**Hand-over after the visit: walking robot kit**

The customer supplies teaching kits to technical schools and robot clubs, which build them into their own courses. It needs a small two-legged humanoid robot kit with nineteen servo-driven axes, 300 a year. Pupils assemble it, store poses from a PC and replay them by cable or phone.

**It must**
- walk forward on a flat floor, at least 25 mm a step with the foot lifted 15 mm; squat by 40 mm; wave from the wrist; turn its head
- push or carry 50 g with either hand
- weigh no more than 2.4 kg, and stand with its arms down in a shelf bay 450 high, 260 wide and 160 mm deep
- walk for 12 minutes on a charge
- charge with the pack in place, from the schools' adaptors (10 to 20 V, 5.5 × 2.1 mm plug), and stop by itself when the pack is too cold or too hot
- stop completely at one switch
- hang from a 6 mm cord while new poses are tried
- go together, and have any servo changed, with small hand tools and no soldering.

**Servo**
Every axis uses the one that they stock: 7.4 V, 1.7 N m and 3 A at stall, 0.6 N m lasting, 180° of travel, 60 g. The case is 40 × 20 × 39 mm, with the shaft 10 mm from one end and holes for 2 mm tapping screws in the two 40 × 20 faces. A driven disc sits on the shaft and a free one opposite, 51 mm over both. Each is 20 mm across, with four M2 threads on a 14 mm circle.

**Use**
Dry classrooms, 10 to 35 °C. Pupils block the joints daily, so a stalled servo must not bend anything. It will topple; a fall on its back must not work the switch. It should be white like the rest of their range, with a face and an emblem on the chest.

**Our side**
We have a general metal and assembly shop, with machining, sheet work and printing. Moulders, casters, finishers and board assemblers are close by.

# The design

## Two kilograms on 0.6 N m

Nineteen servos weigh 1.14 kg. Discs and pack add 0.18 kg, and sheet, board and screws about 0.7 kg, so I work with 2.0 kg.

Walking on one leg is the hard case. With the torso upright, about 1.2 kg of body hangs 33.5 mm inside the standing hip, and the free leg's 0.4 kg hangs 67 mm inside it: 9.81 × (1.2 × 0.0335 + 0.4 × 0.067) = 0.66 N m. That is already over the lasting torque, and the free leg's outward slant brings it to an estimated 0.8. So every stored step leans the torso 17° over the standing foot and stretches that arm out. Links stay short and hips narrow.

The other load case is a blocked joint: 1.7 N m through every bracket.

## Where the axes go, and what holds them

| Choice | Taken | Weighed against it |
|---|---|---|
| Nineteen axes | five a leg, four an arm, one neck | Six a leg, with hip yaw, leaves three an arm and no wrist to wave with |
| Holding a leg joint | a fork on both discs | On the driven disc alone, 16 N of body at 25.5 mm tilts the shaft with 0.41 N m |
| Two axes at hip, ankle and forearm | two equal yokes, crossed and bolted web to web, 51 mm between axes | A one-piece double fork needs a second bracket for the four single joints at knees and shoulders |
| Structure | folded aluminium | Moulded nylon (about 3 GPa against 70) needs 4.3 mm cheeks for the stiffness of 1.5; the gap between the screw heads of the two hips falls from 9.8 to 4.2 mm, and 23 shapes need 23 moulds |

The two hip roll servos lie end to end, 60 mm plus a gap of 7, which gives 67 mm between hips.

Upright, the leg adds up to 14.5 + 51 + 63 + 61 + 51 = 240.5 mm at the hip roll axis. The mask's horns end 154 mm above that, at about 394 mm.

## One yoke, sixteen times

The yoke is 51 mm inside, 20 wide and 1.5 thick. When the next, crossed servo stalls, each cheek gets 1.7 / 0.0525 = 32 N, which bends the web with 0.69 N m at the bolts. A flat web would see 118 MPa there. Two lips, 5.2 mm deep over the web, bring it to 37 MPa. Twist from the yoke's own servo is worse: an estimated 90 MPa, with peaks of 150 to 175 at sharp corners. The sheet typically yields at about 190, but ASTM B209 guarantees only 160, so these corners must be rounded.

The lips leave a radius of 22 mm free round the shaft, and a lead that turns aside there needs about 17.

## Legs that look armoured

- **Thigh:** one 2 mm piece is both vented armour and bracket. It holds the servo by its rear face only, so it gets the thickest sheet.
- **Shin:** two flat 2 mm plates clamp the knee and ankle servos. The knee servo points forward and 20° down, and its end, under the armour, forms the kneecap.
- **Foot:** 68 × 124 mm, centred 10 mm outside the ankle axis. That leaves 19 mm between the feet.

## Torso, arms and head

Front and rear frames are screwed to the faces of the hip servos. A waist channel, a deck and two side plates close the box. The pack sits in front and the board behind. The shoulder pitch servos lie inside the box, and each arm hangs on its driven disc alone; this keeps the width to 225 mm.

The neck servo stands shaft down, so its case turns with the mask. A loop on each side plate, with a 20 × 7.5 mm hole, takes the cord.

## Torque, axis by axis

| Axis | Needed, N m | Of 0.6 lasting |
|---|---|---|
| Knee, one leg | 0.59, estimated | not shown; under 2% in hand |
| Hip roll, one leg, leaning | 0.53, estimated | yes |
| Ankle pitch, one leg | 0.53, estimated | yes |
| Hip pitch, ankle roll | the weight may pass 0.6 / 19.6 = 31 mm from the axis | poses must keep to this; the stored steps are still to be worked out |
| Shoulder, arm level with 50 g | 0.18 + 0.05 × 9.81 × 0.2 = 0.28 | yes |
| Elbow, same | 0.12 | yes |
| Wrist, same | 0.05 | yes |
| Neck | turns about a vertical axis | yes |

## Pieces, sheet and processes

At 300 kits a year the yoke reaches 4,800 and most other shapes 300 to 600. Laser and brake need no tool of their own for any of them.

| Pieces | Material | Process, and what it asks |
|---|---|---|
| Yokes, servo holders | 5052-H32, 1.5 mm | cut and bent; cheeks before lips, gaps where bends meet |
| Thighs | 5052-H32, 2 mm | cut and bent |
| Shin plates, deck, battery holder | 5052-H32, 2 mm | tapped M2, five turns of thread; the plates stay flat |
| Frames, side plates, waist, foot mounts, mask bracket | 5052-H32, 1.5 mm | clinched nuts and standoffs where threads are needed |
| Feet, servo seats | 5052-H32, 1.5 mm | soles countersunk for flush screws |
| Chest, back, mask, hands, shin armour | 5052-H32, 1.2 mm | cut and bent; fingers rolled |
| Battery and shelf pads | foam | cut from adhesive sheet |
| Controller | FR4 | etched, reflowed on both faces |

Inside bend radii equal the thickness. All sheet pieces are powder-coated white, 0.06 mm a face, so a fork round a servo has 0.2 mm of play a side and keeps 0.14.

## Fifty-seven amps, and leads that must swing

Nineteen stalled servos draw 57 A. The bought 7.4 V, 1,500 mAh pack is rated 45C, or 67 A, behind a 60 A protection board. Two banks of 27 and 30 A each have a 30 A fuse and transistors that the rocker switch turns off. The charger gives 1 A and reads a thermistor in the pack.

A chafed servo lead can burn before its bank's 30 A fuse blows. So each of the nineteen outputs has its own resettable fuse on the back of the board, which trips at 3 A, the rating of the plug. It holds 1.5 A, and on a board at 50 °C still an estimated 1.1; the knee on one leg, the hardest load in walking, draws about 3 × 0.59 / 1.7 = 1.04 A. That is too close to call, and a jerky start asks 1.3 A. If the fuse trips in walking, the knee must be loaded less, as a larger fuse would trip above the plug's rating.

Servos, discs, connectors, lead fuses, radio and screws are also bought. Each servo lead plugs into the board. Wrapped looms run outside the limbs and are tied to brackets and side plates, so that their plugs take no pull. The arm looms leave backward through bays in the back cover.

## Order of building and repair

1. Bolt the webs in pairs first; once a servo is in, no driver reaches them.
2. Build the torso box with hip servos, pack and deck, and fit the mask.
3. Build the legs and hang them on.
4. Fit board and chest cover, then the arms.
5. Plug in and tie the leads, close the back, and plug in the pack from below.

The back comes off by four screws with the arms on. For the chest, an arm is swung back to free its screws.

## Verdict against the brief

| Target | Verdict |
|---|---|
| 300 a year | met; no dedicated tools |
| Step 25, lift 15 mm | planned at 30 and 20, less 3 of sag; balance to be tested |
| Squat 40 mm | met: 53 mm with the knee at 110° and the ankle at 60°; at 40 mm each knee holds 9.8 × 0.046 = 0.45 N m |
| Wave, turn head | met: wrist ±70°, neck ±90° |
| 50 g a hand | met, 0.28 N m at the shoulder; the hand pushes or carries but cannot grip |
| 2.4 kg | met, about 2.0 kg, to be weighed |
| 450 × 260 × 160 mm | met: 394 × 225 × 124 |
| 12 minutes | 1.5 Ah / 5 A = 18 minutes; the current is to be tested |
| Charging in place, with cut-off | 10 to 20 V met; it charges only from 3 to 46 °C, but such packs usually allow 45 at most, so the charger's upper threshold must come down |
| One switch | met; without brakes, the robot then sags |
| 6 mm cord | the 7.5 mm hole takes it; an arm raised forward may brush it, to be tested |
| Hand tools, no soldering | met; board and clinched nuts come finished |
| Stall bends nothing | not shown: the yoke's corner peaks pass the guaranteed yield until they are rounded; thighs and servo holders are to be worked out, then all tested |
| Fall on the back | rocker 6.2 mm under the cover; to be tested |
| White, face, emblem | met |
| Poses from a PC, replay by cable or phone | USB and a Bluetooth radio are provided for; the software isn't shown and has to be written and tried |
| Dry rooms, 10 to 35 °C | within the charging range; servo heat is open, see below |

Of these weak spots I accept two: the brief expects toppling and asks for no turning. The others stay open:
- The knee has almost no reserve, and a jerky start briefly asks an estimated 0.75 N m. Its load must be worked out again from weighed parts; above 0.6, the stored steps need a straighter knee.
- Pupils' own one-legged poses must lean too, or the hip overheats.
- There is no balance sensor, so a push topples it.
- Without hip yaw it turns only by sliding a foot.
- The lead fuses don't keep a servo cool. A blocked one draws 3 A, which only just trips them, and a hip in an upright one-legged pose draws about 3 × 0.8 / 1.7 = 1.4 A, which they may let pass. So this need is missed: before any kit goes out to pupils, each of the nineteen servo outputs must also get a cut-off that stops an overloaded servo before it is too hot to touch, yet lets the robot walk for its 12 minutes. How it senses the load, and how soon it acts, has to be worked out; the model does not have it yet. Fuses and cut-offs must be tried on a shorted lead, a blocked servo and a hip that holds an upright one-legged pose; a leg cut off in this way lets the robot fall.
- The arm looms clear the moving arm by only about 1.4 mm. A free arch can sway that far, so it needs a guide or a tie further back.
- Each arm hangs on one disc. If the level arm is blocked at the elbow, 71 mm from the shoulder roll axis, that servo tilts the disc's shaft with 1.7 × (71 + 25.5) / 71 = 2.3 N m; to be tested. The servo's maker must be asked what the shaft bears; if that is less, the shoulder needs a second bearing.

design.py (build123d, millimetres) builds the pieces and their assembly, and ends with product, the parts list, where each made piece names the folder of its shop programs. Its other words: bodies: what moves as one, the first standing still; joins: how the copies of a body hold; joints: a tree, each at 0 in the pose drawn; cables: drawn only; order: each copy with the way it comes from, and how far; show: about six seconds of the product at work; yearly: how many are made in a year; spec: the ratings, loads, sizes and flows of such a product; drives: what moves each axis; tools: tool points with their payload; balances: it walks, flies, swims or balances. Part 1 of 3:

FILE: design.py
"""Nineteen-servo biped kit: bought two-shaft servos between brackets of folded, powder-coated aluminium sheet."""

from math import acos, atan2, cos, degrees, hypot, radians, sin, tan

from build123d import *


# Sheet: every bend has an inside radius of one thickness
PLATE, SHEET, COVER = 2, 1.5, 1.2  # thighs and tapped pieces; brackets and frames; covers and hands
PLATE_BEND, BEND, COVER_BEND = 2 * PLATE, 2 * SHEET, 2 * COVER  # outside radii
COAT = 0.06  # powder on each face; the pieces are drawn bare
EDGE_PLAY, FORK_PLAY = 0.4, 0.2  # from an edge to its neighbour; on each side of a fork round a servo, which keeps 0.14 once coated
SHIN_PLAY, COVER_PLAY = FORK_PLAY + 2 * COAT, FORK_PLAY + 3 * COAT  # the same over the coated shin plates, and over the coated deck and side plates
M2, M2_5, M2_5_CLEAR, M3, M3_CLEAR = 2, 2.5, 2.7, 3, 3.2
M2_CLEAR, M2_MEDIUM, M2_COARSE = 2.2, 2.4, 2.6  # ISO 273: within one face; across a fork; across several bends
CLINCH_HOLE, CLINCH_SHANK, CLINCH_D, CLINCH_HEIGHT, FLUSH_HOLE = 3.8, 0.6, 5.6, 1.4, 4.4  # self-clinching M2 nuts

# Servo, standard 40 x 20 size. Its frame: z along the shaft toward the horn, from the middle of the yoke; x toward the far end
SERVO_NEAR, SERVO_FAR, SERVO_WIDTH = 10, 30, 20
SERVO_TOP, SERVO_REAR = 18.5, -20.5
SERVO_MIDDLE, SERVO_HEIGHT = (SERVO_TOP + SERVO_REAR) / 2, SERVO_TOP - SERVO_REAR
SERVO_SEAMS = (7, -11)
HOLE_ROW, HOLE_BOSS, HOLE_NEAR, HOLE_MID, HOLE_SINGLE, HOLE_FAR = 7, 7, 12, 19.5, 26.5, 27
BOSS_PAIR, NEAR_PAIR, MID_PAIR, FAR_PAIR = ([(x, -HOLE_ROW), (x, HOLE_ROW)] for x in (HOLE_BOSS, HOLE_NEAR, HOLE_MID, HOLE_FAR))
TOP_HOLES, REAR_HOLES = MID_PAIR + [(HOLE_SINGLE, 0)], NEAR_PAIR + FAR_PAIR
PILOT_D, PILOT_DEPTH = 1.5, 6.5
BOSS_D, BOSS_HEIGHT, BOSS_CLEAR = 12.7, 1.5, 14
SPLINE_TEETH, SPLINE_D, SPLINE_ROOT, SPLINE_FOOT, SPLINE_END = 25, 6, 5.2, 20.3, 24  # 25T servo spline
JOURNAL_D, JOURNAL_FOOT, GEAR_D, GEAR_WIDTH = 8, 10, 16, 4
PIVOT_D, PIVOT_END, CENTRE_THREAD = 6, -25.3, 7.5  # rear boss that the idler runs on
SERVO_CORNER, SERVO_BEVEL, SEAM_WIDTH, SEAM_DEPTH = 1.5, 0.7, 0.4, 0.25
JOURNAL_PLAY, GEAR_ROOM, GEAR_FLOAT, IDLER_PLAY, IDLER_FLOAT = 0.04, 0.6, 0.1, 0.1, 0.2  # running clearances
GROMMET, GROMMET_Z = (1.5, 7, 4), -14.5  # where the lead leaves the case
HORN_D, HORN_DISC, HORN_HUB, HORN_CIRCLE, HORN_FACE = 20, 3, 9, 14, 25.5
HORN_HOLES = [(HORN_CIRCLE / 2 * cos(radians(a)), HORN_CIRCLE / 2 * sin(radians(a))) for a in range(0, 360, 90)]
WEB_HOLES = [(HORN_CIRCLE / 2 * cos(radians(a)), HORN_CIRCLE / 2 * sin(radians(a))) for a in range(45, 360, 90)]
CENTRE_HOLE, DISC_CLEAR, LEAD_IN = 8, HORN_D + 1, 0.3

# Yoke and servo holder
BRACKET_WIDTH = 20
LIP = 5.2
YOKE_REACH, YOKE_OUTSIDE = 25.5, HORN_FACE + SHEET
TIE_HOLES = [(17, -6), (17, 6)]
HOLDER_REACH, HOLDER_REAR_END = 35.5, 8.5

# Thigh. It is held on one side only and bears the servo's stall torque, so it is of the thickest sheet
THIGH_FACE, THIGH_PEAK, THIGH_SLANT_FROM, THIGH_FLANGE_FROM, THIGH_BACK_FROM = 13, -9, -11, 8, 23
THIGH_VENT_WIDTH, THIGH_VENT_END = 2.2, 19.5
THIGH_VENTS = [(9.5, 29), (-0.5, 15)]  # where each ends across the plate, and its length
THIGH_LENGTH = HOLDER_REACH + YOKE_REACH

# Shin. Its frame: x along the knee servo, y up along the ankle servo
ANKLE_X, ANKLE_Y = 22, -59
SHIN_LENGTH, SHIN_SLANT = hypot(ANKLE_X, ANKLE_Y), degrees(atan2(ANKLE_X, -ANKLE_Y))
INNER_START, OUTER_START, SHIN_FRONT, ARMOUR_START = 4, 7.5, 33.5, 5
ARMOUR_FACE, ARMOUR_TOP, ARMOUR_CORNER, ARMOUR_TIP, ARMOUR_NOTCH = 36, 11.7, -41, -52, 14
ARMOUR_TAB, ARMOUR_TAB_END = (-24, 4), 29.1
ARMOUR_SCREWS = [(31.5, -1), (31.5, -20)]
SHIN_BACK, KNEE_TIE = ANKLE_X - SERVO_WIDTH / 2, (15, -22)  # the knee's lead is tied to the outer plate's rear edge, through a hole between the servos
CHEVRON_HALF, CHEVRON_DROP, CHEVRON_HEIGHT, CHEVRON_TOPS = 13, 11.5, 2.8, (-19, -28.5)

# Foot
FOOT_WIDTH, FOOT_LENGTH, FOOT_RIM, FOOT_RIM_LENGTH, FOOT_TOE, FOOT_BACK = 68, 124, 7, 103, 45, 2
ANKLE_HEIGHT = 3 * SHEET + SERVO_WIDTH / 2  # sole, mount and seat lie under the servo
MOUNT_HEIGHT, MOUNT_MIDDLE, SEAT_WIDTH, SEAT_END = 9, (SERVO_FAR - SERVO_NEAR) / 2, 36, 33
SOLE_SCREWS = [(x, y) for x in (-12, 12) for y in (-12, 12)]
SOLE_HOLE, SOLE_COUNTERSINK, SOLE_SUNK = 2.4, 4.5, 0.05  # ISO 15065 at its upper limit, for ISO 7046 M2, whose head then lies so far under the sole

# Hand
HAND_BACK, HAND_START, HAND_NOTCH, HAND_FLANGE_END, KNUCKLE = 12, 9, 35.5, 76, 78.5
HAND_FLANGE = [(HAND_START, -10, 3), (39, -10, 8), (60, 5, 2), (82, -11, 3), (88, -4.5, 3), (HAND_FLANGE_END, 3.5, 1)]
HAND_CHEVRON, HAND_EYE, HAND_EYE_D = [(27, 12), (44.5, 0), (27, -12), (28.5, -13.5), (48, 0), (28.5, 13.5)], 61, 11.5
FINGER_RADIUS, FINGER_CURL = 24, 62  # the slotted fingers are rolled in one sweep, not creased
FINGER_SLOT, FINGER_PITCH, FINGER_SLOT_FROM, FINGER_BAR = 4, 11, 75, 4

# Torso. Its frame: the origin midway between the hip roll axes
HIP_X, SHOULDER_Y, SHOULDER_Z, NECK_Y = 33.5, -3, 72, -3
FRONT_Y, REAR_Y = -SERVO_TOP, -SERVO_REAR  # inner faces of the two frames
SIDE_X, DECK_Z, WAIST_Z = 53, 90, 31
SIDE_INSIDE = SIDE_X - SHEET
SHOULDER_X = SIDE_INSIDE - SERVO_TOP  # origin of the shoulder pitch servo
FRAME_TOP, FRAME_HIP = DECK_Z - PLATE - EDGE_PLAY, HIP_X + SERVO_NEAR
FRAME_HALF, FRAME_KNEE = 48.7, 38  # clear of the covers' nuts and screws
SIDE_FRONT, SIDE_BACK, SIDE_WING, SIDE_KNEE, SIDE_SLANT, SIDE_FOOT_END = -25, 27, 44.5, 41, 40, 34
SIDE_WINDOW = (4.5, 32)
EAR_BACK, EAR_STEP, EAR_NECK, EAR_TOP = 45, 53, 38, 67  # the side plate's ear, which holds the looms
ARM_LOOM_AT, ARM_LOOM_RISE, LEG_LOOM_AT = (33, 61), 15, (38, 48.5)  # the arm's loom runs backward and up along the ear's inner face; the leg's is tied below it
SADDLE, SADDLE_SLOT, SADDLE_HOLE, SADDLE_BARB, SADDLE_POINT = (7, 6, 3), (3, 1.2), 4.8, 5.6, 3  # push-in tie mount, which keeps the arm's loom off the sheet
LEG_WRAP, SHIN_WRAP, ARM_WRAP, THIN_WRAP, TIE = 7, 6.5, 5.5, 4, 1  # spiral wrap round the leads, drawn smooth, and cable ties
LOOP_FOOT, LOOP_TOP_WIDTH, LOOP_TOP, LOOP_CORNER, LOOP_HOLE, LOOP_HOLE_Z = 31, 22, 103, 4, (20, 7.5), 95.5
WAIST_HALF, WAIST_FLANGE, WAIST_WINDOW = 43, 10, (50, 18)
WAIST_SCREWS = [(-37.5, 25), (37.5, 25)]
SIDE_FOOT_SCREWS = [(38, -9), (38, 11)]
TAB_Z, TAB_X, TAB_WIDTH, TAB_DEPTH, SIDE_TAB_WIDTH, SIDE_TAB_DEPTH = 84.4, 29, 10, 10, 22, 7.7  # tabs of the deck
DECK_SCREWS = [(-TAB_X, TAB_Z), (TAB_X, TAB_Z)]
SIDE_DECK_SCREWS = [(SHOULDER_Y - HOLE_ROW, TAB_Z), (SHOULDER_Y + HOLE_ROW, TAB_Z)]
DECK_SLOT, DECK_SLOTS_X = (4, 22), (-34, -20, 20, 34)
TONGUE_WIDTH, TONGUE_SCREWS = 36, [(-7, 83.8), (7, 83.8)]
NECK_LEAD_HOLE, BUSH_HOLE = (8, -27.5), 9.5  # a servo's plug, 8.8 over its corners, passes the bare hole
BUSH_WALL, BUSH_LAP, BUSH_LIP, BUSH_SLIT = 1.5, 1.6, 1.5, 0.2  # split grommets, which go round a lead that is already laid
LEAD_NOTCH, HIP_WINDOW, HIP_WINDOW_AT = (44, 8), (14, 7), (28, 16.5)  # cable ways in the frames; the window is the right hip lead's
TUNNEL, TUNNEL_AT = (22, 10), (21, 17.5)  # a slot in line in both frames, on the left: the battery's plugs pass it bare, then a grommet lines it
WAIST_LUG, WAIST_RELIEF = 33.5, 6.4  # between its lugs the waist's flanges are cut back to so much, over these grommets
CHEST_SCREWS = [(-20.5, 52), (-20.5, 81)]

# Battery, a two-cell pack, and its holder
BATTERY, BATTERY_Z = (84, 13, 34), 44
FOAM, PAD_GAP, SHELF_PAD = 2, 1.4, (42, 8)  # a foam pad is squeezed on each face of the pack, and a strip lies under it
CRADLE_WIDTH, CRADLE_FOOT, CRADLE_SCREWS = 44, 30, [(-12, 34.5), (12, 34.5)]
DRIVER_HOLE = 6  # the deck's front screws go in through the holder's wall
BATTERY_Y, SHELF_Z = FRONT_Y - SHEET - PAD_GAP - BATTERY[1] / 2, BATTERY_Z - FOAM
CRADLE_Y = BATTERY_Y - BATTERY[1] / 2 - PAD_GAP - PLATE
TONGUE_Y = CRADLE_Y - PLATE

# Chest cover
CHEST_Y, CHEST_HALF, CHEST_FACET, CHEST_SIDE_END = -43, 38.5, 40, -14
CHEST_TOP, CHEST_NECK, CHEST_RIB, CHEST_CHIN, CHEST_CHIN_HALF = 88.5, 82, 21.5, 9.5, 34
EMBLEM = [(0, 48.5), (4.6, 57), (10, 54), (19, 63.5), (10.5, 48), (5.2, 52), (2, 46), (7.5, 35.5), (0, 43)]

# Controller. Its frame: seen from behind, x runs to the right and y up
BOARD, BOARD_CORNER, BOARD_Z = (88, 46, 1.6), 2, 60
SKIRT = [(40, -42), (-4.5, -42), (-9, -37.5), (-42, -37.5)]  # the battery's plug hangs free under it; on the left it ends above the battery's wires
STANDOFF, STANDOFF_D = 4, 4.2  # self-clinching, M2.5
SPACER, SPACER_FLATS, SPACER_STUD, SPACER_THREAD = 25, 4.5, 6, 7  # M2.5, male and female: it holds the board down and carries the back cover
BOARD_TOP = REAR_Y + STANDOFF + BOARD[2]
BOARD_HOLES = [(x, y) for x in (-40, 40) for y in (-19, 19)]
PIN_PITCH, PIN, PIN_HOLE, CHANNELS, HEADER_X = 2.54, 0.64, 1, 12, 31  # servo plugs: three 0.64 square pins at 2.54
HEADER_BASE, HEADER_WALL, HEADER_HEIGHT, PLUG, PLUG_KEY = 2.5, 1, 7, (7.8, 2.44, 14), 0.8
XT60, XT60_PITCH, XT60_HOLE, XT60_AT, XT60_PLUG_LENGTH = (15.5, 16.3, 8.2), 7.2, 2.7, (6, -26), 8.2  # XT60 battery connector
XT60_ANCHORS, XT60_SLOT = [(-6.75, -6), (6.75, -6)], (1.7, 0.6)
PH, PH_PITCH, PH_PIN, PH_HOLE, PH_AT = (5.9, 4.5, 6), 2, 0.5, 0.75, (-24.5, -33.2)  # JST PH socket for the battery's thermistor
PH_OFFSET, PH_WALL, PH_FLOOR, PH_MATED = 0.55, 0.6, 1.5, 8  # its body lies so far beside its pins
SWITCH_AT, JACK_AT, CHARGE_LAMP_AT, BUTTON_AT, RADIO_AT = (26, -30.5), (-34, -28.5), (-26.2, -22.4), (0, -11), (19.7, 17)
SWITCH_BODY, SWITCH_BEZEL, SWITCH_ROCKER, SWITCH_TAB, SWITCH_TAB_PITCH = (19, 12.7, 11), (21, 15, 2), (15, 10, 5), (0.8, 4.8, 3.5), 7
ROCKER_TILT, ROCKER_PIN, ROCKER_BELOW, ROCKER_POCKET = 12, 2, 1, (17, 10.4)
JACK_BODY, JACK_BORE, JACK_PIN, JACK_PITCH = (10, 10, 14), (5.6, 10), 2.1, 6  # 5.5 x 2.1 barrel socket, upright
LEG_D, LEG_HOLE = 1.1, 1.4  # solder pins of switch and socket
RADIO, RADIO_CAN = (9, 11.5, 0.8), (8, 7, 1.3)  # the antenna is the end that the can leaves free
LEAD_FUSE, LEAD_FUSE_X = (4.5, 3.2, 1.2), (23, 17.5)  # resettable, size 1812; on the board's back, in two staggered columns beside each header, 1.3 clear of the rear frame
USB_X = 6
GRIP = 0.02

# Back cover
BACK_Y = BOARD_TOP + SPACER + COVER  # 8.5 free over the servo plugs; the rocker's tip lies 6.2 under this face
BACK_SIDE_START, BACK_SIDE_BOTTOM = 13.5, 77
BACK_BOTTOM, BACK_BOTTOM_HALF, BACK_HIP = 13, 40, (50, 41)
BACK_BAY = (42, 54)  # under its sides the cover is cut in so far, from this height up: the arms' looms give way backward there
PLUG_NOTCH = (28, 24)  # width and top: it lays the battery's plug open from behind
BACK_VENT, BACK_VENT_PITCH, BACK_VENT_COUNT, BACK_VENT_Z = (36, 2.5), 6, 4, 71
SWITCH_WINDOW, BUTTON_WINDOW = (19, 24), 16  # a finger reaches the rocker and the run button
JACK_WINDOW, JACK_WINDOW_X = (25, 16), -28.5  # for the adaptor's plug, and to see the charge lamp beside it
TOP_NOTCH = (29, 11)  # for a micro-B plug, and over the radio's antenna

# Head
NECK_Z = DECK_Z + HORN_FACE  # origin of the neck servo
MASK_Y, MASK_TOP, MASK_CHIN, MASK_TOP_HALF, MASK_CHIN_HALF, MASK_MOUTH, MASK_FLARE = -40.5, 133.5, 93.5, 14.7, 10.3, 100.7, 48
MASK_SCREW_Z, MASK_BRACKET_END = 130.4, 114
MASK_BROW = [(0, 126), (11.5, 131), (11.5, 130.3), (2.5, 123.5), (1.2, 124.3), (0, 122)]
MASK_EYE = [(9.5, 122.5), (4.2, 121), (1.8, 117.2), (5.7, 118.5)]
MOUTH_TOPS, MOUTH_HALVES, MOUTH_HEIGHT, MOUTH_SLOPE = (111.5, 107.8, 104.1), (6.6, 6.2, 5.8), 1.7, 0.8
CHEEK = [(14, 20), (15, 62, 1.2), (12, 62, 1.2), (11.5, 54), (6, 46.5), (5, 42.7)]  # out from the face, up along its edge
CHEEK_VENT, CHEEK_VENT_PITCH = [(3.7, 7.2), (11.8, 19.2), (11.8, 21.9), (3.7, 9.9)], 7.6

RIGHT, LEFT = -1, 1
POSE = {
    RIGHT: {"hip roll": 10, "hip pitch": -9, "knee": 5, "shoulder pitch": 4, "shoulder roll": 13.5, "elbow": -94.5, "wrist": -1},
    LEFT: {"hip roll": 5.5, "hip pitch": -5, "knee": 3, "shoulder pitch": 0, "shoulder roll": 11, "elbow": -91.5, "wrist": 0},
}
RANGES = {  # each within the servo's 180 degrees; the elbow's horn is set one tooth forward
    "neck": (-90, 90), "shoulder pitch": (-90, 90), "shoulder roll": (-10, 150), "elbow": (-105, 75), "wrist": (-70, 70),
    "hip roll": (-15, 60), "hip pitch": (-90, 45), "knee": (0, 110), "ankle pitch": (-60, 60), "ankle roll": (-30, 30),
}
SERVO_RATED, SERVO_STALL, SERVO_SPEED = 0.6, 1.7, 375  # N m, N m, degrees a second

X, Y, Z = Vector(1, 0, 0), Vector(0, 1, 0), Vector(0, 0, 1)
ON_FLOOR, HANGING = (Align.CENTER, Align.CENTER, Align.MIN), (Align.CENTER, Align.CENTER, Align.MAX)


# ---------------------------------------------------------------- sheet-metal features

class Outline(BaseSketchObject):
    """A polygon; a corner given as (x, y, r) is rounded."""

    def __init__(self, *corners, mode=Mode.ADD):
        shape = Face(Wire.make_polygon([corner[:2] for corner in corners]))
        for x, y, radius in (corner for corner in corners if len(corner) == 3):
            shape = shape.fillet_2d(radius, [shape.vertices().sort_by_distance((x, y, 0))[0]])
        super().__init__(shape, mode=mode)


def symmetric(half):
    """The corners of a whole outline from those of its right half."""
    return half + [(-x, *rest) for x, *rest in reversed(half) if x]


def setback(angle, thickness):
    """From the sharp outside corner to where a bend begins."""
    return 2 * thickness * tan(radians(angle) / 2)


def bend(start, end, leg, other_leg, thickness=SHEET):
    """The bend whose sharp outside corner would run from start to end, between legs that leave it in the two directions."""
    start, end = Vector(start), Vector(end)
    angle = 180 - leg.get_angle(other_leg)
    inward = (other_leg - leg * leg.dot(other_leg)).normalized()
    a, b = (corner + leg * setback(angle, thickness) for corner in (start, end))
    section = Face(Wire.make_polygon([a, b, b + inward * thickness, a + inward * thickness]))
    revolve(section, Axis(a + inward * 2 * thickness, inward.cross(leg)), angle)


def holes(points, diameter):
    with Locations(*points):
        Circle(diameter / 2, mode=Mode.SUBTRACT)


def web_holes(centre=(0, 0)):
    """The horn's pattern, by which two brackets, or a bracket and a horn, are screwed together."""
    holes([centre], CENTRE_HOLE)
    holes([(centre[0] + x, centre[1] + y) for x, y in WEB_HOLES], M2_CLEAR)


def lipped_web(reach, low, high):
    """The web of a U bracket whose cheeks' outer faces lie at z = low and high, with its two lips and the cheeks' bends."""
    half, lip_from, lip_to = BRACKET_WIDTH / 2, low + BEND + SHEET, high - BEND - SHEET
    with BuildPart() as web:
        with BuildSketch(Plane.YZ.offset(reach)):
            Outline(*symmetric([(half - BEND, low + BEND), (half - BEND, high - BEND)]))
            web_holes()
        extrude(amount=-SHEET)
        for side in (-1, 1):
            bend((reach, side * half, lip_from), (reach, side * half, lip_to), -side * Y, -X)
            with BuildSketch(Plane.XZ.offset(-side * half)):
                Outline((reach - BEND, lip_from), (reach - LIP, lip_from), (reach - LIP, lip_to), (reach - BEND, lip_to))
            extrude(amount=side * SHEET)
        bend((reach, -half, high), (reach, half, high), -Z, -X)
        bend((reach, -half, low), (reach, half, low), Z, -X)
    return web.part


# ---------------------------------------------------------------- limbs

def make_yoke():
    half = BRACKET_WIDTH / 2
    with BuildPart() as yoke:
        add(lipped_web(YOKE_REACH, -YOKE_OUTSIDE, YOKE_OUTSIDE))
        with BuildSketch(Plane.XY.offset(HORN_FACE), Plane.XY.offset(-YOKE_OUTSIDE)):
            Rectangle(YOKE_REACH - BEND, BRACKET_WIDTH, align=(Align.MIN, Align.CENTER))
            Circle(half)
            holes([(0, 0)], CENTRE_HOLE)
            holes(HORN_HOLES + TIE_HOLES, M2_CLEAR)
        extrude(amount=SHEET)
    return yoke.part


def make_servo_holder():
    half, flat, top, rear = BRACKET_WIDTH / 2, HOLDER_REACH - BEND, SERVO_TOP + FORK_PLAY, SERVO_REAR - FORK_PLAY
    with BuildPart() as holder:
        add(lipped_web(HOLDER_REACH, rear - SHEET, top + SHEET))
        with BuildSketch(Plane.XY.offset(top)):
            with Locations((HOLE_MID, 0)):
                Rectangle(flat - HOLE_MID, BRACKET_WIDTH, align=(Align.MIN, Align.CENTER))
                Circle(half)
            holes(TOP_HOLES, M2_MEDIUM)
        extrude(amount=SHEET)
        with BuildSketch(Plane.XY.offset(rear)):
            Outline((flat, -half), (flat, half), (HOLDER_REAR_END, half, 3), (HOLDER_REAR_END, -half, 3))
            holes(REAR_HOLES, M2_MEDIUM)
        extrude(amount=-SHEET)
    return holder.part


def make_left_thigh():
    """A channel under the hip pitch servo, with a vented front and a flange on the servo's rear face."""
    inner, flat = SERVO_REAR - PLATE, HOLDER_REACH - PLATE_BEND
    edge, web_edge, flange_end = inner + PLATE_BEND, inner + PLATE_BEND + PLATE, flat - PLATE
    with BuildPart() as thigh:
        with BuildSketch(Plane.XZ.offset(THIGH_FACE)):
            Outline((flat, SERVO_TOP), (THIGH_PEAK + SERVO_TOP - THIGH_SLANT_FROM, SERVO_TOP), (THIGH_PEAK, THIGH_SLANT_FROM, 1), (THIGH_PEAK, SERVO_REAR, 2),
                    (THIGH_FLANGE_FROM - PLATE, SERVO_REAR), (THIGH_FLANGE_FROM - PLATE, edge), (flange_end, edge), (flange_end, web_edge), (flat, web_edge))
            for end, length in THIGH_VENTS:
                with Locations((THIGH_VENT_END, end)):
                    RectangleRounded(length, THIGH_VENT_WIDTH, 1, rotation=45, align=(Align.MAX, Align.CENTER), mode=Mode.SUBTRACT)
        extrude(amount=-PLATE)
        bend((THIGH_FLANGE_FROM, -THIGH_FACE, inner), (flange_end, -THIGH_FACE, inner), Z, Y, PLATE)
        with BuildSketch(Plane.XY.offset(inner)):
            Outline((THIGH_FLANGE_FROM, PLATE_BEND - THIGH_FACE), (flange_end, PLATE_BEND - THIGH_FACE), (flange_end, SERVO_WIDTH / 2, 1), (THIGH_FLANGE_FROM, SERVO_WIDTH / 2, 2))
            holes([(0, 0)], DISC_CLEAR)
            holes(REAR_HOLES, M2_CLEAR)
        extrude(amount=PLATE)
        for side in (-1, 1):
            bend((HOLDER_REACH, side * THIGH_FACE, web_edge), (HOLDER_REACH, side * THIGH_FACE, SERVO_TOP), -side * Y, -X, PLATE)
        with BuildSketch(Plane.YZ.offset(HOLDER_REACH)):
            Outline(*symmetric([(THIGH_FACE - PLATE_BEND, web_edge), (THIGH_FACE - PLATE_BEND, SERVO_TOP)]))
            web_holes()
        extrude(amount=-PLATE)
        with BuildSketch(Plane.XZ.offset(-THIGH_FACE)):
            Outline((flat, web_edge), (flat, SERVO_TOP), (THIGH_BACK_FROM, SERVO_TOP, 2), (THIGH_BACK_FROM, web_edge, 2))
        extrude(amount=PLATE)
    return thigh.part


def make_right_thigh():
    with BuildPart() as thigh:
        mirror(make_left_thigh(), Plane.XZ)
    return thigh.part


def shin_holes(pattern):
    """A servo's screw pattern at the knee, and turned upright at the ankle."""
    return pattern + [(ANKLE_X - y, ANKLE_Y + x) for x, y in pattern]


def shin_plate(start, clear, pattern):
    """It has the holes of both faces of a servo; those that it doesn't use stay empty."""
    half, bottom = SERVO_WIDTH / 2, ANKLE_Y + start
    with BuildSketch() as plate:
        Outline((start, half, 1), (SHIN_FRONT, half, 1), (SHIN_FRONT, bottom, 1), (SHIN_BACK, bottom, 1), (SHIN_BACK, -half, 2), (start, -half, 1))
        holes([(0, 0), (ANKLE_X, ANKLE_Y)], clear)
        holes(shin_holes(pattern), M2_CLEAR)
        holes(ARMOUR_SCREWS, M2)
    return plate.sketch


def make_inner_shin_plate():
    with BuildPart() as plate:
        extrude(shin_plate(INNER_START, BOSS_CLEAR, BOSS_PAIR + TOP_HOLES + REAR_HOLES), PLATE)
    return plate.part


def make_outer_shin_plate():
    with BuildPart() as plate:
        extrude(shin_plate(OUTER_START, DISC_CLEAR, TOP_HOLES + REAR_HOLES), PLATE)
        with Locations(KNEE_TIE):
            Hole(M2_COARSE / 2)
    return plate.part


def chevron(top, half, drop, height):
    return symmetric([(0, top - drop), (half, top), (half, top - height), (0, top - drop - height)])[:4] + [(-half, top - height), (-half, top)]


def make_shin_armour():
    half = SERVO_HEIGHT / 2 + PLATE + SHIN_PLAY
    low, high = ARMOUR_TAB
    tab_root, flat = half + COVER - COVER_BEND, ARMOUR_FACE - COVER_BEND
    with BuildPart() as armour:
        with BuildSketch(Plane((ARMOUR_FACE, 0, 0), x_dir=-Z, z_dir=X)):
            Outline(*symmetric([(0, ARMOUR_TIP, 1), (half, ARMOUR_CORNER, 1), (half, low - COVER), (tab_root, low - COVER), (tab_root, high + COVER), (half, high + COVER), (half, ARMOUR_TOP - COVER_BEND)]))
            for top in CHEVRON_TOPS:
                Outline(*chevron(top, CHEVRON_HALF, CHEVRON_DROP, CHEVRON_HEIGHT), mode=Mode.SUBTRACT)
        extrude(amount=-COVER)
        bend((ARMOUR_FACE, ARMOUR_TOP, -half), (ARMOUR_FACE, ARMOUR_TOP, half), -Y, -X, COVER)
        with BuildSketch(Plane((0, ARMOUR_TOP, 0), x_dir=Z, z_dir=Y)):
            Outline(*symmetric([(0, ARMOUR_NOTCH), (half, ARMOUR_START, 1), (half, flat)]))
        extrude(amount=-COVER)
        for side in (-1, 1):
            bend((ARMOUR_FACE, low, side * (half + COVER)), (ARMOUR_FACE, high, side * (half + COVER)), -side * Z, -X, COVER)
            with BuildSketch(Plane.XY.offset(side * half)):
                Outline((flat, low), (flat, high), (ARMOUR_TAB_END, high, 1), (ARMOUR_TAB_END, low, 1))
                holes(ARMOUR_SCREWS, M2_MEDIUM)
            extrude(amount=side * COVER)
    return armour.part


def make_foot_mount():
    """A shallow channel round the ankle roll servo; both flanges have all holes, so that it fits either foot."""
    half, axis_z = SERVO_HEIGHT / 2 + FORK_PLAY + SHEET, ANKLE_HEIGHT - SHEET
    with BuildPart() as mount:
        with BuildSketch():
            with Locations((MOUNT_MIDDLE, 0)):
                Rectangle(SERVO_NEAR + SERVO_FAR, 2 * (half - BEND))
                holes(SOLE_SCREWS, FLUSH_HOLE)
        extrude(amount=SHEET)
        for side in (-1, 1):
            bend((-SERVO_NEAR, side * half, 0), (SERVO_FAR, side * half, 0), -side * Y, Z)
            with BuildSketch(Plane.XZ.offset(-side * half)):
                Outline((-SERVO_NEAR, BEND), (SERVO_FAR, BEND), (SERVO_FAR, MOUNT_HEIGHT, 2), (-SERVO_NEAR, MOUNT_HEIGHT, 2))
                holes([(0, axis_z)], BOSS_CLEAR)
                holes([(x, axis_z - HOLE_ROW) for x in (-HOLE_BOSS, HOLE_BOSS, HOLE_NEAR, HOLE_MID, HOLE_FAR)], M2_MEDIUM)
            extrude(amount=side * SHEET)
    return mount.part


def make_servo_seat():
    """The ankle roll servo lies on it, clear of the mount's bends; the tips of the sole screws locate it.

    The coats on mount and seat lift the case by 0.18, which takes up the play over its four screws: their shanks bear on the holes' upper edges
    and hold the case down on the seat without friction, with 45 N on the nearest to the shaft at stall.
    """
    with BuildPart() as plate:
        with BuildSketch():
            Outline((-SERVO_NEAR, -SEAT_WIDTH / 2, 1), (SEAT_END, -SEAT_WIDTH / 2, 1), (SEAT_END, SEAT_WIDTH / 2, 1), (-SERVO_NEAR, SEAT_WIDTH / 2, 1))
            with Locations((MOUNT_MIDDLE, 0)):
                holes(SOLE_SCREWS, M2_COARSE)
        extrude(amount=SHEET)
    return plate.part


def make_foot():
    half, rim = FOOT_WIDTH / 2, FOOT_RIM_LENGTH / 2
    with BuildPart() as foot:
        with BuildSketch():
            Outline(*symmetric([(FOOT_TOE / 2, -FOOT_LENGTH / 2, 2), (half - BEND, -rim), (half - BEND, rim), (FOOT_TOE / 2, FOOT_LENGTH / 2, 2)]))
        extrude(amount=SHEET)
        for side in (-1, 1):
            bend((side * half, -rim, 0), (side * half, rim, 0), -side * X, Z)
            with BuildSketch(Plane.YZ.offset(side * half)):
                Outline(*symmetric([(rim, BEND), (rim, FOOT_RIM, 2.5)]))
            extrude(amount=-side * SHEET)
        with Locations(*[Pos(x, y - FOOT_BACK) * Rot(X=180) for x, y in SOLE_SCREWS]):
            CounterSinkHole(SOLE_HOLE / 2, SOLE_COUNTERSINK / 2, SHEET, 90)
    return foot.part


def make_left_hand():
    """A channel over the wrist servo; its flanges end in thumbs, and its back runs on into four curled fingers."""
    half = SERVO_HEIGHT / 2 + FORK_PLAY + COVER - COVER_BEND
    curl, tip = Axis((KNUCKLE, HAND_BACK - COVER - FINGER_RADIUS, SERVO_MIDDLE), -Z), Y.rotate(Axis.Z, -FINGER_CURL)
    with BuildPart() as hand:
        with BuildSketch(Plane((0, HAND_BACK, SERVO_MIDDLE), x_dir=X, z_dir=-Y)):
            Outline((HAND_NOTCH, 0), (HAND_START, -half + 1), (HAND_START, -half), (KNUCKLE, -half), (KNUCKLE, half), (HAND_START, half), (HAND_START, half - 1))
            Outline(*HAND_CHEVRON, mode=Mode.SUBTRACT)
            holes([(HAND_EYE, 0)], HAND_EYE_D)
            with Locations((FINGER_SLOT_FROM, 0)), GridLocations(0, FINGER_PITCH, 1, 3):
                Rectangle(KNUCKLE, FINGER_SLOT, align=(Align.MIN, Align.CENTER), mode=Mode.SUBTRACT)
        extrude(amount=COVER)
        revolve(hand.faces().group_by(Axis.X)[-1], curl, FINGER_CURL)
        with BuildSketch(Plane(curl.position + tip * (FINGER_RADIUS + COVER), x_dir=tip.cross(Z), z_dir=-tip)):
            Outline((0, -half), (FINGER_BAR, -half, 1.5), (FINGER_BAR, half, 1.5), (0, half))
        extrude(amount=COVER)
        for face, side, pattern in ((SERVO_TOP + FORK_PLAY, 1, TOP_HOLES), (SERVO_REAR - FORK_PLAY, -1, REAR_HOLES)):
            bend((HAND_START, HAND_BACK, face + side * COVER), (HAND_FLANGE_END, HAND_BACK, face + side * COVER), -side * Z, -Y, COVER)
            with BuildSketch(Plane.XY.offset(face)):
                Outline((HAND_START, HAND_BACK - COVER_BEND), *HAND_FLANGE, (HAND_FLANGE_END, HAND_BACK - COVER_BEND))
                holes(pattern, M2_MEDIUM)
            extrude(amount=side * COVER)
    return hand.part


def make_right_hand():
    with BuildPart() as hand:
        mirror(make_left_hand(), Plane.XZ)
    return hand.part


# ---------------------------------------------------------------- torso and head

def hip_holes(pattern):
    """A servo's screw pattern at both hips, whose servos lie with their far ends to the middle."""
    return [(side * (HIP_X - x), y) for side in (RIGHT, LEFT) for x, y in pattern]


def frame_plate(pattern, left):
    """Each frame is drawn as seen from outside: the robot's left lies toward x = 1 on the front one, toward -1 on the rear one."""
    notch, notch_floor = LEAD_NOTCH[0] / 2, FRAME_TOP - LEAD_NOTCH[1]
    with BuildSketch() as plate:
        Outline(*symmetric([(FRAME_HIP, -SERVO_WIDTH / 2, 3), (FRAME_HIP, WAIST_Z - 1, 2), (FRAME_HALF, FRAME_KNEE, 2), (FRAME_HALF, FRAME_TOP, 1), (notch, FRAME_TOP, 1), (notch, notch_floor, 2)]))
        holes(hip_holes([(0, 0)]), BOSS_CLEAR)
        holes(hip_holes(pattern), M2_MEDIUM)
        holes(WAIST_SCREWS + DECK_SCREWS, M2_COARSE)
        with Locations((left * TUNNEL_AT[0], TUNNEL_AT[1])):
            SlotOverall(*TUNNEL, mode=Mode.SUBTRACT)
    return plate.sketch


def make_front_frame():
    with BuildPart() as frame:
        extrude(frame_plate(BOSS_PAIR + TOP_HOLES + FAR_PAIR + [(-HOLE_BOSS, HOLE_ROW)], 1), SHEET)
        with Locations(*CRADLE_SCREWS):
            Hole(CLINCH_HOLE / 2)
    return frame.part


def make_rear_frame():
    with BuildPart() as frame:
        extrude(frame_plate(REAR_HOLES, -1), SHEET)
        with BuildSketch():
            with Locations(HIP_WINDOW_AT):
                SlotOverall(*HIP_WINDOW)
        extrude(amount=SHEET, mode=Mode.SUBTRACT)
        with Locations(*[(x, BOARD_Z + y) for x, y in BOARD_HOLES]):
            Hole(STANDOFF_D / 2)
    return frame.part


def shoulder_holes():
    return [(SHOULDER_Y + y, SHOULDER_Z - x) for x, y in MID_PAIR + FAR_PAIR]


def make_left_side_plate():
    """Carries the shoulder pitch servo, the carrying loop and, on its ear, the looms; below, it slants in to a foot on the waist."""
    front, back = FRONT_Y + EDGE_PLAY, REAR_Y - EDGE_PLAY
    middle, slant = (front + back) / 2, Vector(-sin(radians(SIDE_SLANT)), 0, -cos(radians(SIDE_SLANT)))
    slant_length = (SIDE_KNEE - WAIST_Z) / cos(radians(SIDE_SLANT))
    knee = Vector(SIDE_X, 0, SIDE_KNEE)
    heel, upper, lower = knee + slant * slant_length, setback(SIDE_SLANT, SHEET), setback(90 - SIDE_SLANT, SHEET)
    loop = symmetric([(LOOP_FOOT / 2, DECK_Z), (LOOP_FOOT / 2, LOOP_TOP - LOOP_CORNER, 2), (LOOP_TOP_WIDTH / 2, LOOP_TOP, 2)])
    with BuildPart() as plate:
        with BuildSketch(Plane.YZ.offset(SIDE_X)):
            Outline((front, SIDE_KNEE + upper), (back, SIDE_KNEE + upper), (back, SIDE_WING), (EAR_BACK, SIDE_WING, 2), (EAR_BACK, EAR_STEP, 2),
                    (EAR_NECK, EAR_STEP, 2), (EAR_NECK, EAR_TOP, 4), (SIDE_BACK, EAR_TOP, 2), (SIDE_BACK, FRAME_TOP, 1), (SHOULDER_Y + LOOP_FOOT / 2, FRAME_TOP),
                    *[(SHOULDER_Y + y, *rest) for y, *rest in loop[1:-1]], (SHOULDER_Y - LOOP_FOOT / 2, FRAME_TOP), (SIDE_FRONT, FRAME_TOP, 1), (SIDE_FRONT, SIDE_WING, 1), (front, SIDE_WING))
            with Locations((SHOULDER_Y, LOOP_HOLE_Z)):
                RectangleRounded(*LOOP_HOLE, 2.5, mode=Mode.SUBTRACT)
            holes([(SHOULDER_Y, SHOULDER_Z)], BOSS_CLEAR)
            holes(shoulder_holes(), M2_CLEAR)
            holes(SIDE_DECK_SCREWS, M2_COARSE)
            holes(CHEST_SCREWS, CLINCH_HOLE)
            holes([ARM_LOOM_AT], SADDLE_HOLE)
            with Locations(LEG_LOOM_AT):
                holes(symmetric([((LEG_WRAP + TIE) / 2, 0)]), M2_COARSE)
        extrude(amount=-SHEET)
        bend(knee + Y * front, knee + Y * back, Z, slant)
        with BuildSketch(Plane(knee + Y * middle + slant * (slant_length + upper - lower) / 2, x_dir=slant, z_dir=slant.cross(Y))):
            Rectangle(slant_length - upper - lower, back - front)
            RectangleRounded(*SIDE_WINDOW, 0.8, mode=Mode.SUBTRACT)
        extrude(amount=-SHEET)
        bend(heel + Y * front, heel + Y * back, -slant, -X)
        with BuildSketch(Plane.XY.offset(WAIST_Z)):
            Outline((heel.X - lower, front), (heel.X - lower, back), (SIDE_FOOT_END, back, 2), (SIDE_FOOT_END, front, 2))
            holes(SIDE_FOOT_SCREWS, CLINCH_HOLE)
        extrude(amount=SHEET)
    return plate.part


def make_right_side_plate():
    with BuildPart() as plate:
        mirror(make_left_side_plate(), Plane.YZ)
    return plate.part


def make_waist():
    bottom = WAIST_Z - WAIST_FLANGE
    with BuildPart() as waist:
        with BuildSketch(Plane.XY.offset(WAIST_Z)):
            with Locations((0, (FRONT_Y + REAR_Y) / 2)):
                Rectangle(2 * WAIST_HALF, REAR_Y - FRONT_Y - 2 * BEND)
                RectangleRounded(*WAIST_WINDOW, 4, mode=Mode.SUBTRACT)
            holes(symmetric(SIDE_FOOT_SCREWS), M2_COARSE)
        extrude(amount=-SHEET)
        for y, side in ((FRONT_Y, -1), (REAR_Y, 1)):
            bend((-WAIST_HALF, y, WAIST_Z), (WAIST_HALF, y, WAIST_Z), -side * Y, -Z)
            with BuildSketch(Plane.XZ.offset(-y)):
                Outline(*symmetric([(WAIST_HALF, WAIST_Z - BEND), (WAIST_HALF, bottom, 3), (WAIST_LUG, bottom, 1), (WAIST_LUG - 2, WAIST_Z - WAIST_RELIEF, 2)]))
                holes(WAIST_SCREWS, CLINCH_HOLE)
            extrude(amount=side * SHEET)
    return waist.part


def make_deck():
    """The top plate: it carries the neck horn, has tabs inside all four walls, and a tongue over the battery."""
    edge, tongue, flat = SIDE_INSIDE - EDGE_PLAY, TONGUE_WIDTH / 2, DECK_Z - PLATE_BEND
    with BuildPart() as deck:
        with BuildSketch(Plane.XY.offset(DECK_Z)):
            Outline(*symmetric([(tongue, TONGUE_Y + PLATE_BEND), (tongue, FRONT_Y - SHEET, 1), (edge, FRONT_Y - SHEET, 1), (edge, REAR_Y + SHEET, 1)]))
            with Locations(*[(x, y) for x in (-TAB_X, TAB_X) for y in (FRONT_Y, REAR_Y)]):
                Rectangle(TAB_WIDTH + 2 * PLATE, 2 * PLATE_BEND, mode=Mode.SUBTRACT)
            with Locations((-SIDE_INSIDE, SHOULDER_Y), (SIDE_INSIDE, SHOULDER_Y)):
                Rectangle(2 * PLATE_BEND, SIDE_TAB_WIDTH + 2 * PLATE, mode=Mode.SUBTRACT)
            with Locations(*[(x, 1) for x in DECK_SLOTS_X]):
                SlotOverall(DECK_SLOT[1], DECK_SLOT[0], rotation=90, mode=Mode.SUBTRACT)
            web_holes((0, NECK_Y))
            holes([NECK_LEAD_HOLE], BUSH_HOLE)
        extrude(amount=-PLATE)
        for side in (-1, 1):
            y = REAR_Y if side > 0 else FRONT_Y
            for x, _ in DECK_SCREWS:
                bend((x - TAB_WIDTH / 2, y, DECK_Z), (x + TAB_WIDTH / 2, y, DECK_Z), -side * Y, -Z, PLATE)
            with BuildSketch(Plane.XZ.offset(-y)):
                with Locations((-TAB_X, 0), (TAB_X, 0)):
                    Outline(*symmetric([(TAB_WIDTH / 2, flat), (TAB_WIDTH / 2, DECK_Z - TAB_DEPTH, 2)]))
                holes(DECK_SCREWS, M2)
            extrude(amount=side * PLATE)
            bend((side * SIDE_INSIDE, SHOULDER_Y - SIDE_TAB_WIDTH / 2, DECK_Z), (side * SIDE_INSIDE, SHOULDER_Y + SIDE_TAB_WIDTH / 2, DECK_Z), -side * X, -Z, PLATE)
            with BuildSketch(Plane.YZ.offset(side * SIDE_INSIDE)):
                with Locations((SHOULDER_Y, 0)):
                    Outline(*symmetric([(SIDE_TAB_WIDTH / 2, flat), (SIDE_TAB_WIDTH / 2, DECK_Z - SIDE_TAB_DEPTH, 1)]))
                holes(SIDE_DECK_SCREWS, M2)
            extrude(amount=-side * PLATE)
        bend((-tongue, TONGUE_Y, DECK_Z), (tongue, TONGUE_Y, DECK_Z), Y, -Z, PLATE)
        with BuildSketch(Plane.XZ.offset(-TONGUE_Y)):
            Outline(*symmetric([(tongue, flat), (tongue, DECK_Z - TAB_DEPTH, 2)]))
            holes(TONGUE_SCREWS, M2_COARSE)
        extrude(amount=-PLATE)
    return deck.part


def make_battery_holder():
    """On each side of the deck's tongue its wall rises to the deck, and backs the notch in the chest."""
    half, wall, shelf, top = CRADLE_WIDTH / 2, FRONT_Y - SHEET, SHELF_Z - PLATE, DECK_Z - PLATE_BEND
    wing, tongue, rim = BATTERY[0] / 2, TONGUE_WIDTH / 2 + 2 * EDGE_PLAY, DECK_Z - EDGE_PLAY
    with BuildPart() as holder:
        with BuildSketch(Plane.XZ.offset(-CRADLE_Y)):
            Outline(*symmetric([(half, shelf + PLATE_BEND), (half, BATTERY_Z + FOAM), (wing, BATTERY_Z + FOAM, 2), (wing, rim, 2), (tongue, rim, 1), (tongue, top, 0.5)]))
            holes(TONGUE_SCREWS, M2)
            holes(DECK_SCREWS, DRIVER_HOLE)
        extrude(amount=-PLATE)
        bend((-half, CRADLE_Y, shelf), (half, CRADLE_Y, shelf), Z, Y, PLATE)
        with BuildSketch(Plane.XY.offset(shelf)):
            Outline(*symmetric([(half, CRADLE_Y + PLATE_BEND), (half, wall - PLATE_BEND)]))
        extrude(amount=PLATE)
        bend((-half, wall, SHELF_Z), (half, wall, SHELF_Z), -Y, -Z, PLATE)
        with BuildSketch(Plane.XZ.offset(-wall)):
            Outline(*symmetric([(half, SHELF_Z - PLATE_BEND), (half, CRADLE_FOOT, 3)]))
            holes(CRADLE_SCREWS, M2_COARSE)
        extrude(amount=PLATE)
    return holder.part


def make_battery_pad():
    with BuildPart() as pad:
        with BuildSketch():
            RectangleRounded(BATTERY[0], BATTERY[2], 2)
        extrude(amount=FOAM)
    return pad.part


def make_shelf_pad():
    with BuildPart() as pad:
        with BuildSketch():
            RectangleRounded(*SHELF_PAD, 2)
        extrude(amount=FOAM)
    return pad.part


def make_chest_cover():
    outside, facet = SIDE_X + COVER_PLAY + COVER, X.rotate(Axis.Z, CHEST_FACET)
    facet_width = (outside - CHEST_HALF) / facet.X
    first, second = setback(CHEST_FACET, COVER), setback(90 - CHEST_FACET, COVER)
    crease = Vector(CHEST_HALF, CHEST_Y, 0)
    flank = crease + facet * facet_width
    with BuildPart() as cover:
        bend(crease + Z * CHEST_RIB, crease + Z * CHEST_TOP, -X, facet, COVER)
        with BuildSketch(Plane(crease, x_dir=facet, z_dir=facet.cross(Z))):
            Outline((first, CHEST_RIB), (facet_width - second, SIDE_WING), (facet_width - second, CHEST_TOP), (first, CHEST_TOP))
        extrude(amount=-COVER)
        bend(flank + Z * SIDE_WING, flank + Z * CHEST_TOP, -facet, Y, COVER)
        with BuildSketch(Plane.YZ.offset(outside)):
            Outline((flank.Y + second, SIDE_WING), (CHEST_SIDE_END, SIDE_WING, 2), (CHEST_SIDE_END, CHEST_TOP, 2), (flank.Y + second, CHEST_TOP))
            holes(CHEST_SCREWS, M2_COARSE)
        extrude(amount=-COVER)
        mirror(about=Plane.YZ)
        with BuildSketch(Plane.XZ.offset(-CHEST_Y)):
            Outline(*symmetric([(CHEST_CHIN_HALF, CHEST_CHIN, 1), (CHEST_HALF - first, CHEST_RIB), (CHEST_HALF - first, CHEST_TOP), (0, CHEST_NECK, 5)]))
            Outline(*symmetric(EMBLEM), mode=Mode.SUBTRACT)
        extrude(amount=-COVER)
    return cover.part


def make_back_cover():
    """It carries no wires and is screwed on from behind. Under its short sides it is open to the side and the rear, for the looms."""
    outside, side_top = SIDE_X + COVER_PLAY + COVER, DECK_Z - COVER - 2 * EDGE_PLAY
    half, flat, top, lid = outside - COVER_BEND, BACK_Y - COVER_BEND, DECK_Z - COVER_BEND, REAR_Y + SHEET + EDGE_PLAY
    (bay, bay_foot), (notch, notch_top), foot = BACK_BAY, PLUG_NOTCH, BACK_SIDE_BOTTOM
    with BuildPart() as cover:
        with BuildSketch(Plane((0, BACK_Y, 0), x_dir=-X, z_dir=Y)):
            Outline(*symmetric([(notch / 2, notch_top, 4), (notch / 2, BACK_BOTTOM, 2), (BACK_BOTTOM_HALF, BACK_BOTTOM, 3), (*BACK_HIP, 6), (bay, bay_foot, 6), (bay, foot - 4, 3),
                                (bay + 4, foot, 3), (half, foot), (half, top - COVER), (half - COVER, top - COVER), (half - COVER, top)]))
            with Locations((0, BACK_VENT_Z)), GridLocations(0, BACK_VENT_PITCH, 1, BACK_VENT_COUNT):
                SlotOverall(*BACK_VENT, mode=Mode.SUBTRACT)
            with Locations((0, BOARD_Z)):
                holes(BOARD_HOLES, M3_CLEAR)
                with Locations(SWITCH_AT):
                    RectangleRounded(*SWITCH_WINDOW, 2, mode=Mode.SUBTRACT)
                holes([BUTTON_AT], BUTTON_WINDOW)
                with Locations((JACK_WINDOW_X, JACK_AT[1])):
                    SlotOverall(*JACK_WINDOW, mode=Mode.SUBTRACT)
        extrude(amount=-COVER)
        bend((COVER - half, BACK_Y, DECK_Z), (half - COVER, BACK_Y, DECK_Z), -Z, -Y, COVER)
        with BuildSketch(Plane.XY.offset(DECK_Z)):
            Outline(*symmetric([(half - COVER, flat), (half - COVER, flat - 2), (outside, flat - 5), (outside, lid, 1)]))
            with Locations((-(USB_X + RADIO_AT[0]) / 2, lid)):
                RectangleRounded(TOP_NOTCH[0], 2 * TOP_NOTCH[1], 2, mode=Mode.SUBTRACT)
        extrude(amount=-COVER)
        for side in (-1, 1):
            bend((side * outside, BACK_Y, foot), (side * outside, BACK_Y, top - COVER), -side * X, -Y, COVER)
            with BuildSketch(Plane.YZ.offset(side * outside)):
                Outline((flat, foot), (flat, top - COVER), (flat - 2, top - COVER), (flat - 5, side_top), (BACK_SIDE_START, side_top, 2), (BACK_SIDE_START, foot, 2))
            extrude(amount=-side * COVER)
    return cover.part

def make_mask():
    chin, brow = Vector(MASK_CHIN_HALF, MASK_Y, MASK_CHIN), Vector(MASK_TOP_HALF, MASK_Y, MASK_TOP)
    up = (brow - chin).normalized()
    across, flat = up.cross(Y), setback(MASK_FLARE, COVER)
    cheek = -across * cos(radians(MASK_FLARE)) + Y * sin(radians(MASK_FLARE))
    low, high = chin + across * flat, brow + across * flat
    with BuildPart() as mask:
        bend(chin, brow, across, cheek, COVER)
        with BuildSketch(Plane(chin, x_dir=cheek, z_dir=cheek.cross(up))):
            Outline((flat, 0), *CHEEK, (flat, (brow - chin).length))
            with Locations(*[(0, k * CHEEK_VENT_PITCH) for k in range(3)]):
                Outline(*CHEEK_VENT, mode=Mode.SUBTRACT)
        extrude(amount=-COVER)
        mirror(about=Plane.YZ)
        with BuildSketch(Plane.XZ.offset(-MASK_Y)):
            Outline(*symmetric([(0, MASK_MOUTH), (low.X, low.Z), (high.X, high.Z)]))
            Outline(*symmetric(MASK_BROW), mode=Mode.SUBTRACT)
            for side in (-1, 1):
                Outline(*[(side * x, z) for x, z in MASK_EYE], mode=Mode.SUBTRACT)
            for top, half in zip(MOUTH_TOPS, MOUTH_HALVES):
                Outline(*chevron(top - half * MOUTH_SLOPE, half, -half * MOUTH_SLOPE, MOUTH_HEIGHT), mode=Mode.SUBTRACT)
            holes([(0, MASK_SCREW_Z)], M2_CLEAR)
        extrude(amount=-COVER)
    return mask.part


def make_mask_bracket():
    """An angle on the neck servo's rear face, which looks up; drawn in the servo's frame. Its leg fills the mask from crease to crease, so that the mask can't turn on its screw."""
    half, face, outside = BRACKET_WIDTH / 2, NECK_Y - MASK_Y - COVER, SERVO_REAR - SHEET
    taper = (MASK_TOP_HALF - MASK_CHIN_HALF) / (MASK_TOP - MASK_CHIN)
    leg = [(MASK_CHIN_HALF + (z - MASK_CHIN) * taper - setback(MASK_FLARE, COVER), NECK_Z - z, 1) for z in (MASK_TOP - 0.5, MASK_BRACKET_END)]
    with BuildPart() as bracket:
        with BuildSketch(Plane.XY.offset(outside)):
            Outline((face - BEND, -half), (face - BEND, half), (HOLDER_REAR_END, half, 3), (HOLDER_REAR_END, -half, 3))
            holes(REAR_HOLES, M2_CLEAR)
        extrude(amount=SHEET)
        bend((face, -half, outside), (face, half, outside), -X, Z)
        with BuildSketch(Plane.YZ.offset(face)):
            Outline(*symmetric([(half, outside + BEND), (half, leg[0][1]), *leg]))
            holes([(0, NECK_Z - MASK_SCREW_Z)], CLINCH_HOLE)
        extrude(amount=-SHEET)
    return bracket.part


def header_pins():
    return [(column * PIN_PITCH, (row - (CHANNELS - 1) / 2) * PIN_PITCH) for row in range(CHANNELS) for column in (-1, 0, 1)]


def pin_pair(at, pitch, way=X):
    return [(at[0] + side * way.X * pitch / 2, at[1] + side * way.Y * pitch / 2) for side in (-1, 1)]


def make_controller():
    half, top = BOARD[0] / 2, BOARD[1] / 2
    with BuildPart() as board:
        with BuildSketch():
            Outline(*[(*corner, BOARD_CORNER) for corner in ((-half, -top), (-half, top), (half, top), (half, -top), *SKIRT)])
            holes(BOARD_HOLES, M2_5_CLEAR)
            holes([(side * HEADER_X + x, y) for side in (-1, 1) for x, y in header_pins()], PIN_HOLE)
            holes(pin_pair(XT60_AT, XT60_PITCH), XT60_HOLE)
            with Locations(XT60_AT), Locations(*XT60_ANCHORS):
                SlotOverall(*XT60_SLOT, rotation=90, mode=Mode.SUBTRACT)
            holes(pin_pair(SWITCH_AT, SWITCH_TAB_PITCH, Y) + pin_pair(JACK_AT, JACK_PITCH, Y), LEG_HOLE)
            holes(pin_pair(PH_AT, PH_PITCH), PH_HOLE)
        extrude(amount=BOARD[2])
    return board.part


# ---------------------------------------------------------------- bought parts

def make_servo_case():
    """Motor, gear train, potentiometer and driver stay undrawn in the bought unit."""
    with BuildPart() as case:
        with BuildSketch(Plane.XY.offset(SERVO_REAR)):
            with Locations((MOUNT_MIDDLE, 0)):
                RectangleRounded(SERVO_NEAR + SERVO_FAR, SERVO_WIDTH, SERVO_CORNER)
        extrude(amount=SERVO_HEIGHT)
        chamfer(case.edges().group_by(Axis.Z)[0] + case.edges().group_by(Axis.Z)[-1], SERVO_BEVEL)
        with BuildSketch(*[Plane.XY.offset(z) for z in SERVO_SEAMS]):
            with Locations((MOUNT_MIDDLE, 0)):
                Rectangle(SERVO_NEAR + SERVO_FAR + 2, SERVO_WIDTH + 2)
                RectangleRounded(SERVO_NEAR + SERVO_FAR - 2 * SEAM_DEPTH, SERVO_WIDTH - 2 * SEAM_DEPTH, SERVO_CORNER - SEAM_DEPTH, mode=Mode.SUBTRACT)
        extrude(amount=SEAM_WIDTH, mode=Mode.SUBTRACT)
        with Locations((-SERVO_NEAR, 0, GROMMET_Z)):
            Box(*GROMMET, align=(Align.MAX, Align.CENTER, Align.CENTER))
        with Locations((0, 0, SERVO_TOP)):
            Cylinder(BOSS_D / 2, BOSS_HEIGHT, align=ON_FLOOR)
        with Locations((0, 0, PIVOT_END)):
            Cylinder(PIVOT_D / 2, SERVO_REAR - PIVOT_END, align=ON_FLOOR)
            Cylinder(M3 / 2, CENTRE_THREAD, align=ON_FLOOR, mode=Mode.SUBTRACT)
        with Locations((0, 0, JOURNAL_FOOT - GEAR_FLOAT / 2)):
            Cylinder((GEAR_D + GEAR_ROOM) / 2, GEAR_WIDTH + GEAR_FLOAT, align=ON_FLOOR, mode=Mode.SUBTRACT)
            Cylinder((JOURNAL_D + JOURNAL_PLAY) / 2, SERVO_TOP, align=ON_FLOOR, mode=Mode.SUBTRACT)
        for face, pattern in ((SERVO_TOP, BOSS_PAIR + TOP_HOLES + FAR_PAIR), (SERVO_REAR, REAR_HOLES)):
            with Locations(*[(x, y, face) for x, y in pattern]):
                Cylinder(PILOT_D / 2, 2 * PILOT_DEPTH, mode=Mode.SUBTRACT)
    return case.part


def spline():
    with BuildSketch() as teeth:
        Polygon(*[Vector((SPLINE_ROOT if k % 2 else SPLINE_D) / 2, 0).rotate(Axis.Z, k * 180 / SPLINE_TEETH) for k in range(2 * SPLINE_TEETH)], align=None)
    return teeth.sketch


def make_servo_output():
    with BuildPart() as output:
        with Locations((0, 0, JOURNAL_FOOT)):
            Cylinder(GEAR_D / 2, GEAR_WIDTH, align=ON_FLOOR)
            Cylinder(JOURNAL_D / 2, SPLINE_FOOT - JOURNAL_FOOT, align=ON_FLOOR)
        extrude(Plane.XY.offset(SPLINE_FOOT) * spline(), SPLINE_END - SPLINE_FOOT)
        with Locations((0, 0, SPLINE_END)):
            Cylinder(M3 / 2, CENTRE_THREAD, align=HANGING, mode=Mode.SUBTRACT)
    return output.part


def make_horn():
    with BuildPart() as horn:
        with BuildSketch(Plane.XY.offset(HORN_FACE)):
            Circle(HORN_D / 2)
            holes(HORN_HOLES, M2)
        extrude(amount=-HORN_DISC)
        chamfer(horn.faces().sort_by(Axis.Z)[-1].outer_wire().edges(), LEAD_IN)
        with Locations((0, 0, SPLINE_FOOT)):
            Cylinder(HORN_HUB / 2, HORN_FACE - SPLINE_FOOT, align=ON_FLOOR)
        Hole(M3_CLEAR / 2, 2 * HORN_FACE)
        extrude(Plane.XY.offset(SPLINE_FOOT) * spline(), SPLINE_END - SPLINE_FOOT + 0.1, mode=Mode.SUBTRACT)
    return horn.part


def make_idler():
    """Runs on the servo's rear boss, between the case and the flange of its screw."""
    with BuildPart() as idler:
        with BuildSketch(Plane.XY.offset(-HORN_FACE)):
            Circle(HORN_D / 2)
            holes(HORN_HOLES, M2)
        extrude(amount=HORN_DISC)
        chamfer(idler.faces().sort_by(Axis.Z)[0].outer_wire().edges(), LEAD_IN)
        with Locations((0, 0, -HORN_FACE)):
            Cylinder(HORN_HUB / 2, HORN_FACE + SERVO_REAR - IDLER_FLOAT, align=ON_FLOOR)
            Cylinder(CENTRE_HOLE / 2 - IDLER_FLOAT, HORN_FACE + PIVOT_END + IDLER_FLOAT, align=ON_FLOOR, mode=Mode.SUBTRACT)
            Cylinder((PIVOT_D + IDLER_PLAY) / 2, HORN_FACE, align=ON_FLOOR, mode=Mode.SUBTRACT)
        chamfer(idler.edges().group_by(Axis.Z)[-1], LEAD_IN)
    return idler.part


def screw(d, length, head, recess, point=0.2):
    """A screw from its head's half profile; recess: "cross", or the size of its hexagon socket."""
    top = head[-1][1]
    with BuildPart() as part:
        with BuildSketch(Plane.XZ):
            Outline((0, -length), (max(d / 2 - point, 0.2), -length), (d / 2, point - length), *head, (0, top))
        revolve(axis=Axis.Z)
        with BuildSketch(Plane.XY.offset(top)):
            if recess == "cross":
                Rectangle(d * 1.1, d / 4)
                Rectangle(d / 4, d * 1.1)
            else:
                RegularPolygon(recess / 2, 6, major_radius=False)
        extrude(amount=-0.4 * d, mode=Mode.SUBTRACT)
    return part.part


def pan_screw(d, length, head_d, head_height, point=0.2):
    return screw(d, length, [(d / 2, 0), (head_d / 2, 0), (head_d / 2, 0.45 * head_height), (0.43 * head_d, 0.8 * head_height), (0.3 * head_d, head_height)], "cross", point)


def make_screw():
    return pan_screw(M2, 4, 4, 1.6)


def make_bolt():
    return pan_screw(M2, 5, 4, 1.6)


def make_long_bolt():
    return pan_screw(M2, 6, 4, 1.6)


def make_case_screw():
    return pan_screw(M2, 6, 3.8, 1.66, 0.8)


def make_cover_screw():
    return pan_screw(M2_5, 5, 5, 2.1)


def make_horn_screw():
    return screw(M3, 6, [(1.5, 0), (2.85, 0), (2.85, 0.3), (2.2, 1.1), (1.3, 1.65)], 2)


def make_idler_screw():
    return screw(M3, 6, [(1.5, 0), (3.45, 0), (3.45, 0.6), (2.6, 0.6), (2.1, 1.25), (1.3, 1.65)], 2)
